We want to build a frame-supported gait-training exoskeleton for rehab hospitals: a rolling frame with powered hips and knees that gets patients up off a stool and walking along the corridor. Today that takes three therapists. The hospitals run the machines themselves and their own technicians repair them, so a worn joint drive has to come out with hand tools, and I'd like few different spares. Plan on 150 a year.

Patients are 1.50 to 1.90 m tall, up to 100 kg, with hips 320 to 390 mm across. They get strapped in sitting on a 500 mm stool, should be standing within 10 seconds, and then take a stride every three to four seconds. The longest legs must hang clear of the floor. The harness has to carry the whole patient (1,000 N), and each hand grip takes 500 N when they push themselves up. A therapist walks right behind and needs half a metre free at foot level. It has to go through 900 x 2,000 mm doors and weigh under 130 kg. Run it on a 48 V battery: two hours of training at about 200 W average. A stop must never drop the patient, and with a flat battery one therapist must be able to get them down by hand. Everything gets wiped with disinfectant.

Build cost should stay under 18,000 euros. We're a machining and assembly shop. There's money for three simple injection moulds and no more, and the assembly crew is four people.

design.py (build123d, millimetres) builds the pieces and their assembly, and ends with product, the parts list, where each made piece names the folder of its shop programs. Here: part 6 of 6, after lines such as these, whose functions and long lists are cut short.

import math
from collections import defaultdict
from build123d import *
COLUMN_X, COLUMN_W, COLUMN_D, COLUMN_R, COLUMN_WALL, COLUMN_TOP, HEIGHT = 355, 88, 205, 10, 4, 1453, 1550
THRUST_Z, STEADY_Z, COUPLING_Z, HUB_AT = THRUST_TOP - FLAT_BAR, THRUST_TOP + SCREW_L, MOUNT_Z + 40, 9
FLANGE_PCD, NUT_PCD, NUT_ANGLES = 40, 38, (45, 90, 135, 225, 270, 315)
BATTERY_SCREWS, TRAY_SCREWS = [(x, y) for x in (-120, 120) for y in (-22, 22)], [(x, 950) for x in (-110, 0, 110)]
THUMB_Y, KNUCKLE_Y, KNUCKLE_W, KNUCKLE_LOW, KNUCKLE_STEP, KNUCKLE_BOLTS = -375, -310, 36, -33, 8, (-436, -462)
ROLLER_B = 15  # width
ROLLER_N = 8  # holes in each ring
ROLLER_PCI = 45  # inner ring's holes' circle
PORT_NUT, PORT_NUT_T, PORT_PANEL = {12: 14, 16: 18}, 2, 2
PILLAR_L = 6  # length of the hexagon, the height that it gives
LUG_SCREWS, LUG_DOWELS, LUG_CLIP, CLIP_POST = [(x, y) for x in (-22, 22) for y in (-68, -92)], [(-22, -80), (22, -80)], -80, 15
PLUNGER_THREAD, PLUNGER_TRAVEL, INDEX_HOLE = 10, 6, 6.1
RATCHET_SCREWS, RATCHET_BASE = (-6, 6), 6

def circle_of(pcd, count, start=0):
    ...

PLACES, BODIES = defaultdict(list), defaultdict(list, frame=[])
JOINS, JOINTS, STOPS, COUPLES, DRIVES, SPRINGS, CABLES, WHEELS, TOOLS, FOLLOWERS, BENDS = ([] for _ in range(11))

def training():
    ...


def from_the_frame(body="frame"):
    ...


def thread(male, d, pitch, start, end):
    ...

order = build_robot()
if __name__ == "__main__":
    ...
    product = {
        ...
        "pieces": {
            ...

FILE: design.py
            "Thrust bearing inner ring": {"bought": "angular contact ball bearing 7001, 12 x 28 x 8", "material": "bearing steel", "finish": "steel", "grams": 7},
            "Steady bearing outer ring": {"bought": "BEARING 6000"},
            "Steady bearing inner ring": {"bought": "BEARING 6000"},
            "Lift motor": {"bought": "brushless planetary gear motor 56 mm, 48 V 150 W, 8 to 1, 500 rpm, 2.6 N m, keyed shaft, multi-turn absolute encoder with RS-485, spring-applied brake 0.4 N m", "material": "steel", "finish": "black paint", "grams": 1900, "threads": [thread(False, 4, 0.7, (x, y, 0), (x, y, -9)) for x, y in circle_of(FLANGE_PCD, 4, 45)]},
            "Lift motor shaft": {"bought": "brushless planetary gear motor 56 mm, 48 V 150 W, 8 to 1, 500 rpm, 2.6 N m, keyed shaft, multi-turn absolute encoder with RS-485, spring-applied brake 0.4 N m", "material": "steel", "finish": "bright steel", "grams": 33},
            "Coupling": {"bought": "jaw coupling 25 x 30, bores 10 and 10 with keyways, 9 N m", "material": "aluminium", "finish": "aluminium", "grams": 35, "threads": [thread(False, 5, 0.8, (12.5, 0, z), (6, 0, z)) for z in (-HUB_AT, HUB_AT)]},
            "Buffer": {"bought": "rubber buffer 20 x 25, stud M6 x 12", "material": "rubber", "finish": "black rubber", "grams": 16, "threads": [thread(True, 6, 1, (0, 0, 0), (0, 0, -12))]},
            "Stop post": {"bought": "rest foot DIN 6320, 20 high, stud M6 x 11", "material": "steel", "finish": "blackened steel", "grams": 12, "threads": [thread(True, 6, 1, (0, 0, 0), (0, 0, -11))]},
            "Drag chain": {"bought": "cable drag chain with end brackets, inside 10 x 7, bend radius 48, 455 long", "material": "pa66", "finish": "black plastic", "grams": 18},  # each end with half the links
            "Wall clip": {"bought": "self-adhesive cable clip for 6 mm", "material": "pa66", "finish": "black plastic", "grams": 1.1},
            "Seam seal": {"bought": "H sealing profile for 2 mm sheet, EPDM, cut to 376", "material": "rubber EPDM", "finish": "#c9cac8 plastic", "grams": 16},
            "Drag pad": {"bought": "self-adhesive rubber bumper 10 x 3, 70 Shore A", "material": "rubber", "finish": "black rubber", "grams": 0.3},
            "Limit switch": {"bought": "flat inductive proximity sensor 28 x 12 x 8, side face, 10 to 30 V, 5 mm on all metals, NPN NC", "material": "PBT", "finish": "black plastic", "grams": 15},
            "Lowering crank": {"bought": "crank wrench with 8 mm hexagon socket, shank 320", "material": "steel", "finish": "zinc steel", "grams": 190},
            "Crank clip": {"bought": "self-adhesive rod clip for 8 mm", "material": "pa66", "finish": "#f1f1ef plastic", "grams": 2.5},
            "Crank plug": {"bought": "hole plug 16 mm, flat head 20, panel 0.8 to 3.2, red", "material": "pa66", "finish": "red plastic", "grams": 0.95},
            "Snap rivet": {"bought": "snap rivet for a 4 mm hole, head 8, grip 3.2", "material": "pa66", "finish": "#b9bbb8 plastic", "grams": 0.1},
            "Blind plug": {"bought": "hole plug 16 mm, flat head 20, panel 0.8 to 3.2", "material": "pa66", "finish": "#d9dadb plastic", "grams": 0.95},
            "Output bearing outer ring": {"bought": "bolted crossed roller bearing 35 x 95 x 15, static 22.3 kN, sealed on both sides (UU)", "material": "bearing steel", "finish": "ground steel", "grams": 371},
            "Output bearing inner ring": {"bought": "bolted crossed roller bearing 35 x 95 x 15, static 22.3 kN, sealed on both sides (UU)", "material": "bearing steel", "finish": "ground steel", "grams": 249, "threads": [thread(False, 4, 0.7, (x, y, ROLLER_B), (x, y, 0)) for x, y in circle_of(ROLLER_PCI, ROLLER_N)]},
            "Circular spline": {"bought": "strain wave reducer, flat cup component set 25, 100 to 1, 47 N m, boss with pin holes", "material": "cast iron", "finish": "grey steel", "grams": 115},
            "Flexspline": {"bought": "strain wave reducer, flat cup component set 25, 100 to 1, 47 N m, boss with pin holes", "material": "alloy steel", "finish": "bright steel", "grams": 45},
            "Wave generator": {"bought": "strain wave reducer, flat cup component set 25, 100 to 1, 47 N m, boss with pin holes", "material": "bearing steel", "finish": "bright steel", "grams": 90},
            "Motor stator": {"bought": "frameless brushless motor kit 70 x 10, flush rotor, side leads, 48 V 7 A, 0.75 N m, 3500 rpm", "material": "laminated silicon steel and copper", "finish": "copper", "grams": 192},
            "Motor rotor": {"bought": "frameless brushless motor kit 70 x 10, flush rotor, side leads, 48 V 7 A, 0.75 N m, 3500 rpm", "material": "steel ring with neodymium magnets", "finish": "nickel", "grams": 60},
            "Rotor bearing outer ring": {"bought": "BEARING 6802"},
            "Rotor bearing inner ring": {"bought": "BEARING 6802"},
            "Pilot bearing outer ring": {"bought": "miniature ball bearing MR95 ZZ, 5 x 9 x 3", "material": "bearing steel", "finish": "steel", "grams": 0.4},
            "Pilot bearing inner ring": {"bought": "miniature ball bearing MR95 ZZ, 5 x 9 x 3", "material": "bearing steel", "finish": "steel", "grams": 0.2},
            "Wave washer": {"bought": "wave spring washer for bearing preload, 21.8 x 17.8 x 0.4, free height 1.8, 85 N", "material": "spring steel", "finish": "bright steel", "grams": 0.4, "flexible": True},
            "Lip seal": {"bought": "shaft seal G 15 x 21 x 3, NBR", "material": "rubber NBR", "finish": "black rubber", "grams": 1.3},
            "O-ring": {"bought": "ORING 82.6x1.5"},
            "Key": {"bought": "parallel key DIN 6885 A 3 x 3 x 6", "material": "steel", "finish": "steel", "grams": 0.4},
            "Lift key": {"bought": "parallel key DIN 6885 A 3 x 3 x 10", "material": "steel", "finish": "steel", "grams": 0.7},
            "Circlip": {"bought": "shaft circlip DIN 471 12 x 1, groove 11.5 x 1.1", "material": "spring steel", "finish": "blackened steel", "grams": 0.5, "flexible": True},
            "Output magnet": {"bought": "encoder magnet 4 x 2, magnetised across", "material": "neodymium", "finish": "nickel", "grams": 0.2},
            "Rotor magnet ring": {"bought": "ring magnet 20 x 12 x 2, ten poles on its face", "material": "bonded neodymium", "finish": "black paint", "grams": 2.4},
            "Plunger body": {"bought": "index plunger M12x1.5, short thread, pin 6, travel 6", "material": "steel", "finish": "blackened steel", "grams": 12, "threads": [thread(True, 12, 1.5, (0, 0, 0), (0, 0, -PLUNGER_THREAD))]},
            "Plunger pin": {"bought": "index plunger M12x1.5, short thread, pin 6, travel 6", "material": "steel pin with a pa6 knob", "finish": "black plastic", "grams": 14},
            "Star screw": {"bought": "star knob screw M8 x 20 with dog point, knob 44", "material": "stainless steel", "finish": "chrome", "grams": 91, "threads": [thread(True, 8, 1.25, (0, 0, 15), (0, 0, 0))]},
            "Lock pin": {"bought": "ball lock pin 6 x 50, round handle, stainless, 16 kN double shear", "material": "stainless steel 304", "finish": "black plastic", "grams": 19},
            "Cable clip 6": {"bought": "cushioned steel cable clip for 6 mm, band 12, hole 5.3", "material": "zinc steel", "finish": "black rubber", "grams": 5.1},
            "Cable clip 4": {"bought": "cushioned steel cable clip for 4 mm, band 12, hole 5.3", "material": "zinc steel", "finish": "black rubber", "grams": 4.5},
            "Left slot lip": {"bought": "self-adhesive silicone sealing strip 25 x 1, cut to 810", "material": "silicone", "finish": "#c9cac8 plastic", "grams": 23},
            "Right slot lip": {"bought": "self-adhesive silicone sealing strip 25 x 1, cut to 810", "material": "silicone", "finish": "#c9cac8 plastic", "grams": 23},
            "Washer M5": {"bought": "ISO7089 M5"},
            "Rod seal": {"bought": "shaft seal G 5 x 9 x 2, NBR", "material": "rubber NBR", "finish": "black rubber", "grams": 0.2},
            "Tablet socket": {"bought": "GX aviation connector, 12 mm panel socket, 4 pins, 125 V, 5 A", "material": "zinc alloy, nickel plated", "finish": "nickel", "grams": 6.3, "threads": [thread(True, 12, 1, (0, 0, 0), (0, 0, 9.5))]},
            "Tablet socket nut": {"bought": "GX aviation connector, 12 mm panel socket, 4 pins, 125 V, 5 A", "material": "brass, nickel plated", "finish": "nickel", "grams": 1, "threads": [thread(False, 12, 1, (0, 0, PORT_PANEL), (0, 0, PORT_PANEL + PORT_NUT_T))]},
            "Ladder strap": {"bought": "ratchet buckle with 20 mm ladder strap, for foot bindings", "material": "PA6", "finish": "black plastic", "grams": 12},
            "Thumb screw": {"bought": "fluted knob screw M6 x 35, knob 26", "material": "steel", "finish": "black plastic", "grams": 14, "threads": [thread(True, 6, 1, (0, 0, 0), (0, 0, 1 - KNUCKLE_W))]},
            "Grip": {"bought": "closed-end handle grip for 22.2 tube, 30 x 130", "material": "TPE", "finish": "#9a9da1 plastic", "grams": 48},
            "Ankle bush": {"bought": "flanged composite bush 12 x 14 x 12, flange 20", "material": "mild steel strip with sintered bronze and PTFE lining", "finish": "tin-plated steel", "grams": 4.88},
            "Ankle washer": {"bought": "plain thrust washer 12 x 20 x 1, plastic", "material": "filled pa6 with solid lubricant", "finish": "dark grey plastic", "grams": 0.3},
            "Bush 8": {"bought": "flanged plain bush 8 x 10 x 10, flange 15, plastic", "material": "filled pa6 with solid lubricant", "finish": "dark grey plastic", "grams": 0.6},
            "Rod bush": {"bought": "wrapped composite bush 25 x 28 x 20", "material": "mild steel strip with sintered bronze and PTFE lining", "finish": "tin-plated steel", "grams": 18},
            "Sole sensor": {"bought": "film force sensor 25 mm, 1000 N", "material": "PET", "finish": "black plastic", "grams": 0.5},
            "Buckle": {"bought": "quick-release harness buckle with adjuster for 50 mm webbing, 9 kN", "material": "aluminium", "finish": "#34373c paint", "grams": 40},
            "Ratchet buckle": {"bought": "ratchet buckle with 20 mm ladder strap, for foot bindings", "material": "aluminium", "finish": "black paint", "grams": 24, "threads": [thread(False, 4, 0.7, (x, 0, 0), (x, 0, 6)) for x in RATCHET_SCREWS]},
            "Battery": {"bought": "lithium-ion battery pack 48 V 10 Ah, 13S4P power cells, 50 A, with protection board, 60 A fuse and thermistor", "material": "cells in an ABS case", "finish": "#2a4f9a plastic", "grams": 2700, "threads": [thread(False, 4, 0.7, (x, y, 0), (x, y, 10)) for x, y in BATTERY_SCREWS]},
            "Contactor": {"bought": "sealed DC contactor 80 A, 12 V coil 3 W", "material": "pa66", "finish": "black plastic", "grams": 130},
            "Brake resistor": {"bought": "aluminium-housed braking resistor 8.2 ohm, 100 W, with thermal cut-out", "material": "aluminium", "finish": "gold anodised", "grams": 115},
            "Pendant": {"bought": "medical hand control, four keys and a stop button with 2 NC, on a 6 mm lead", "material": "ABS", "finish": "#d6d7d4 plastic", "grams": 130},
            "Pendant holder": {"bought": "screw-on pocket for a hand control 50 x 26", "material": "ABS", "finish": "#d6d7d4 plastic", "grams": 24},
            "Stop button body": {"bought": "emergency stop button 22 mm, 40 mm head, twist release, 2 NC", "material": "pa6", "finish": "#e9c31c plastic", "grams": 14, "threads": [thread(True, 22, 1.5, (0, 0, -13), (0, 0, -0.5))]},
            "Stop button head": {"bought": "emergency stop button 22 mm, 40 mm head, twist release, 2 NC", "material": "pa6", "finish": "red plastic", "grams": 14},
            "Stop button nut": {"bought": "emergency stop button 22 mm, 40 mm head, twist release, 2 NC", "material": "pa6", "finish": "grey plastic", "grams": 4, "threads": [thread(False, 22, 1.5, (0, 0, -8.122), (0, 0, -2.024))]},
            "Stop button contacts": {"bought": "emergency stop button 22 mm, 40 mm head, twist release, 2 NC", "material": "pa6", "finish": "grey plastic", "grams": 28},
            "Main switch": {"bought": "SWITCH rocker"},
            "Charge socket": {"bought": "GX aviation connector, 16 mm panel socket, 3 pins, 125 V, 7 A", "material": "zinc alloy, nickel plated", "finish": "nickel", "grams": 12, "threads": [thread(True, 16, 1, (0, 0, 0), (0, 0, 11.5))]},
            "Charge socket nut": {"bought": "GX aviation connector, 16 mm panel socket, 3 pins, 125 V, 7 A", "material": "brass, nickel plated", "finish": "nickel", "grams": 1.4, "threads": [thread(False, 16, 1, (0, 0, PORT_PANEL), (0, 0, PORT_PANEL + PORT_NUT_T))]},
            "Grommet": {"bought": "rubber grommet for a 16 mm hole, 16 x 12, 2 mm panel", "material": "rubber", "finish": "black rubber", "grams": 1.3},
            "Strain relief": {"bought": "strain relief bushing, hole 12 x 10.8, round cord 6", "material": "pa6", "finish": "black plastic", "grams": 1.56},
            "Cable boot": {"bought": "conical rubber grommet for a 16 mm hole, 2 mm panel", "material": "rubber", "finish": "black rubber", "grams": 2.5},
            "Standoff M3": {"bought": "male-female hexagon standoff M3 x 6 + 6, 5.5 across flats, brass", "material": "brass", "finish": "brass", "grams": 1.41, "threads": [thread(True, 3, 0.5, (0, 0, -0.75), (0, 0, -6)), thread(False, 3, 0.5, (0, 0, PILLAR_L), (0, 0, 1.5))]},
            "Standoff M5": {"bought": "male-female hexagon standoff M5 x 15 + 8, 8 across flats, steel", "material": "steel", "finish": "zinc steel", "grams": 5.6, "threads": [thread(True, 5, 0.8, (0, 0, 0), (0, 0, -8)), thread(False, 5, 0.8, (0, 0, CLIP_POST), (0, 0, 1))]},
            "Back spacer": {"bought": "round spacer 18 x 8.4 x 20, aluminium", "material": "aluminium", "finish": "aluminium", "grams": 11},
            "Lock nut M12": {"bought": "ball screw lock nut M12x1, 19 square x 14, with locking screw", "material": "steel", "finish": "blackened steel", "grams": 22, "threads": [thread(False, 12, 1, (0, 0, 0), (0, 0, 14))]},
            "Nut M4": {"bought": "ISO4032 M4"},
            "Dowel 3x10": {"bought": "hardened dowel pin 3 m6 x 10, steel, ISO 8734", "material": "hardened steel, 60 HRC", "finish": "ground steel", "grams": 0.55},
            "Dowel 5x20": {"bought": "ISO2338 5x20"},
            "Dowel 5x30": {"bought": "hardened dowel pin 5 m6 x 30, steel, ISO 8734", "material": "hardened steel, 60 HRC", "finish": "ground steel", "grams": 4.6},
            "Dowel 6x20": {"bought": "ISO2338 6x20"},
            "Dowel 8x28": {"bought": "hardened dowel pin 8 m6 x 28, steel, ISO 8734", "material": "hardened steel, 60 HRC", "finish": "ground steel", "grams": 11},
            "Stop pin 5x16": {"bought": "hardened dowel pin 5 m6 x 16, steel, ISO 8734", "material": "hardened steel, 60 HRC", "finish": "ground steel", "grams": 2.47},
            "Cross pin 3x12": {"bought": "ISO2338 3x12"},
            "Button screw M2.5x6": {"bought": "ISO7380 M2.5x6"},
            "Button screw M3x5": {"bought": "ISO7380 M3x5"},
            "Button screw M3x8": {"bought": "ISO7380 M3x8"},
            "Button screw M3x10": {"bought": "ISO7380 M3x10"},
            "Button screw M3x12": {"bought": "ISO7380 M3x12"},
            "Button screw M4x8": {"bought": "ISO7380 M4x8"},
            "Button screw M4x10": {"bought": "ISO7380 M4x10"},
            "Button screw M4x16": {"bought": "ISO7380 M4x16"},
            "Button screw M6x16": {"bought": "ISO7380 M6x16", "finish": "zinc steel"},
            "Button screw M6x20": {"bought": "ISO7380 M6x20"},
            "Button screw M6x25": {"bought": "ISO7380 M6x25"},
            "Cap screw M3x8": {"bought": "ISO4762 M3x8"},
            "Cap screw M3x10": {"bought": "ISO4762 M3x10"},
            "Cap screw M3x12": {"bought": "ISO4762 M3x12"},
            "Cap screw M4x10": {"bought": "ISO4762 M4x10"},
            "Cap screw M4x16": {"bought": "ISO4762 M4x16"},
            "Cap screw M4x25": {"bought": "ISO4762 M4x25"},
            "Cap screw M5x8": {"bought": "ISO4762 M5x8"},
            "Cap screw M5x10": {"bought": "ISO4762 M5x10"},
            "Cap screw M5x16": {"bought": "ISO4762 M5x16"},
            "Cap screw M5x20": {"bought": "ISO4762 M5x20"},
            "Cap screw M6x16": {"bought": "ISO4762 M6x16"},
            "Cap screw M6x25": {"bought": "ISO4762 M6x25"},
            "Cap screw M6x35": {"bought": "ISO4762 M6x35"},
            "Cap screw M6x50": {"bought": "ISO4762 M6x50"},
            "Cap screw M6x60": {"bought": "ISO4762 M6x60"},
            "Cap screw M8x30": {"bought": "ISO4762 M8x30"},
            "Cap screw M8x45": {"bought": "ISO4762 M8x45"},
            "Cap screw M8x110": {"bought": "ISO4762 M8x110"},
            "Cap screw M10x30": {"bought": "ISO4762 M10x30"},
            "Set screw M5x6": {"bought": "ISO4026 M5x6"},
            "Set screw M6x6": {"bought": "ISO4026 M6x6"},
            "Set screw M8x16": {"bought": "ISO4026 M8x16"},
            "Set screw M4x16": {"bought": "ISO4026 M4x16"},
            "Sunk screw M3x8": {"bought": "ISO10642 M3x8"},
            "Sunk screw M4x8": {"bought": "ISO10642 M4x8"},
            "Sunk screw M4x10": {"bought": "ISO10642 M4x10"},
            "Sunk screw M5x16": {"bought": "ISO10642 M5x16"},
            "Sunk screw M5x20": {"bought": "ISO10642 M5x20"},
            "Sunk screw M5x25": {"bought": "ISO10642 M5x25"},
            "Sunk screw M6x40": {"bought": "ISO10642 M6x40"},
            "Sunk screw M8x35": {"bought": "ISO10642 M8x35"},
        },
        "bodies": BODIES,
        "joins": JOINS,
        "joints": from_the_frame(),
        "stops": STOPS,
        "couples": COUPLES,
        "followers": FOLLOWERS,
        "bends": BENDS,
        # The controller ties the lift to hips and knees: the pelvis follows each step, which takes 35 of the lift's 83 mm/s.
        "drives": DRIVES,
        "tools": TOOLS,
        "springs": SPRINGS,
        "rolls": {"along": [0, -1, 0], "wheels": WHEELS},
        # Rails: 48 V battery, 50 A, with its own 60 A fuse. Drive rail, 48 V, 27 A rated and 47 A peak: through the 80 A contactor and 10 mm2 leads to the power board's XT60;
        #   there a 15 A fuse and an XT30 for each leg (9.4 A, 20 A peak, on 1.5 mm2), and 10 A for the lifts (8 A). Logic rail, 48 V, fused at 2 A, behind the main switch:
        #   it stays up in a stop; each board makes 12 V or 3.3 V from it. Safe rail, 12 V, 0.2 A: the only feed of the gate drivers and of the brakes' series switch.
        #   The logic rail precharges the drive rail through a diode and 100 ohm, so nothing feeds back past the main switch. A diode and a TVS lie across the contactor's coil.
        #   Charge line, 54.6 V, 3 A, through a 5 A fuse and a blocking diode; a bridge in the charger's plug keeps both stop relays off, and a TVS guards that pin.
        # Hip and knee motors (7 A, 20 A peak in their phases): the servo board in their own sleeve, by the 4 mm phase cable and an MR30.
        # Rotor and output encoders: the same board, by the flat cable. Sole sensors: the knee's board, by the coiled lead. Lamp boards: their joint's board, by a 2 mm lead.
        # Drive, logic and safe rails and CAN: a 6 mm hybrid cable from the power board to each hip, and on from the hip to the knee.
        # Lift motors (4 A), their brakes and absolute encoders (RS-485): the two servo boards on the beam, by a 6 mm hybrid cable through each column;
        #   it runs in a drag chain, and the limit switches join it at the motor. A gate driver on 12 V switches each brake's FET. Braking resistor: the power board's chopper, by a 3 mm lead.
        # Three stop buttons, two on the case and one on the pendant, lie in two loops, each with a relay that stays off until the start key is pressed:
        #   one drops the contactor, the other the safe rail, so that the bridges are off and the lift brakes shut whatever the motors feed back.
        #   The controller reads both, and gives no start if they differ.
        # Pendant (start, pause, up, down): the grey lead to the power board. Tablet: USB through the rear socket. Hips and knees have no brakes: that output stays free.
        "cables": CABLES,
        "order": order,
        "show": training(),
        "carries": [{"on": ["Back plate-1"], "newtons": 1000}],  # the wearer, hanging in the harness
        "spec": {"size": [None, None, HEIGHT], "grams": 102000, "volts": 48, "watts": 200, "run_hours": 2,
                 "loads": [{"on": "Grip-1", "newtons": 500, "way": [0, 0, -1]}]},  # half the wearer's weight on each grip, in standing up
    }
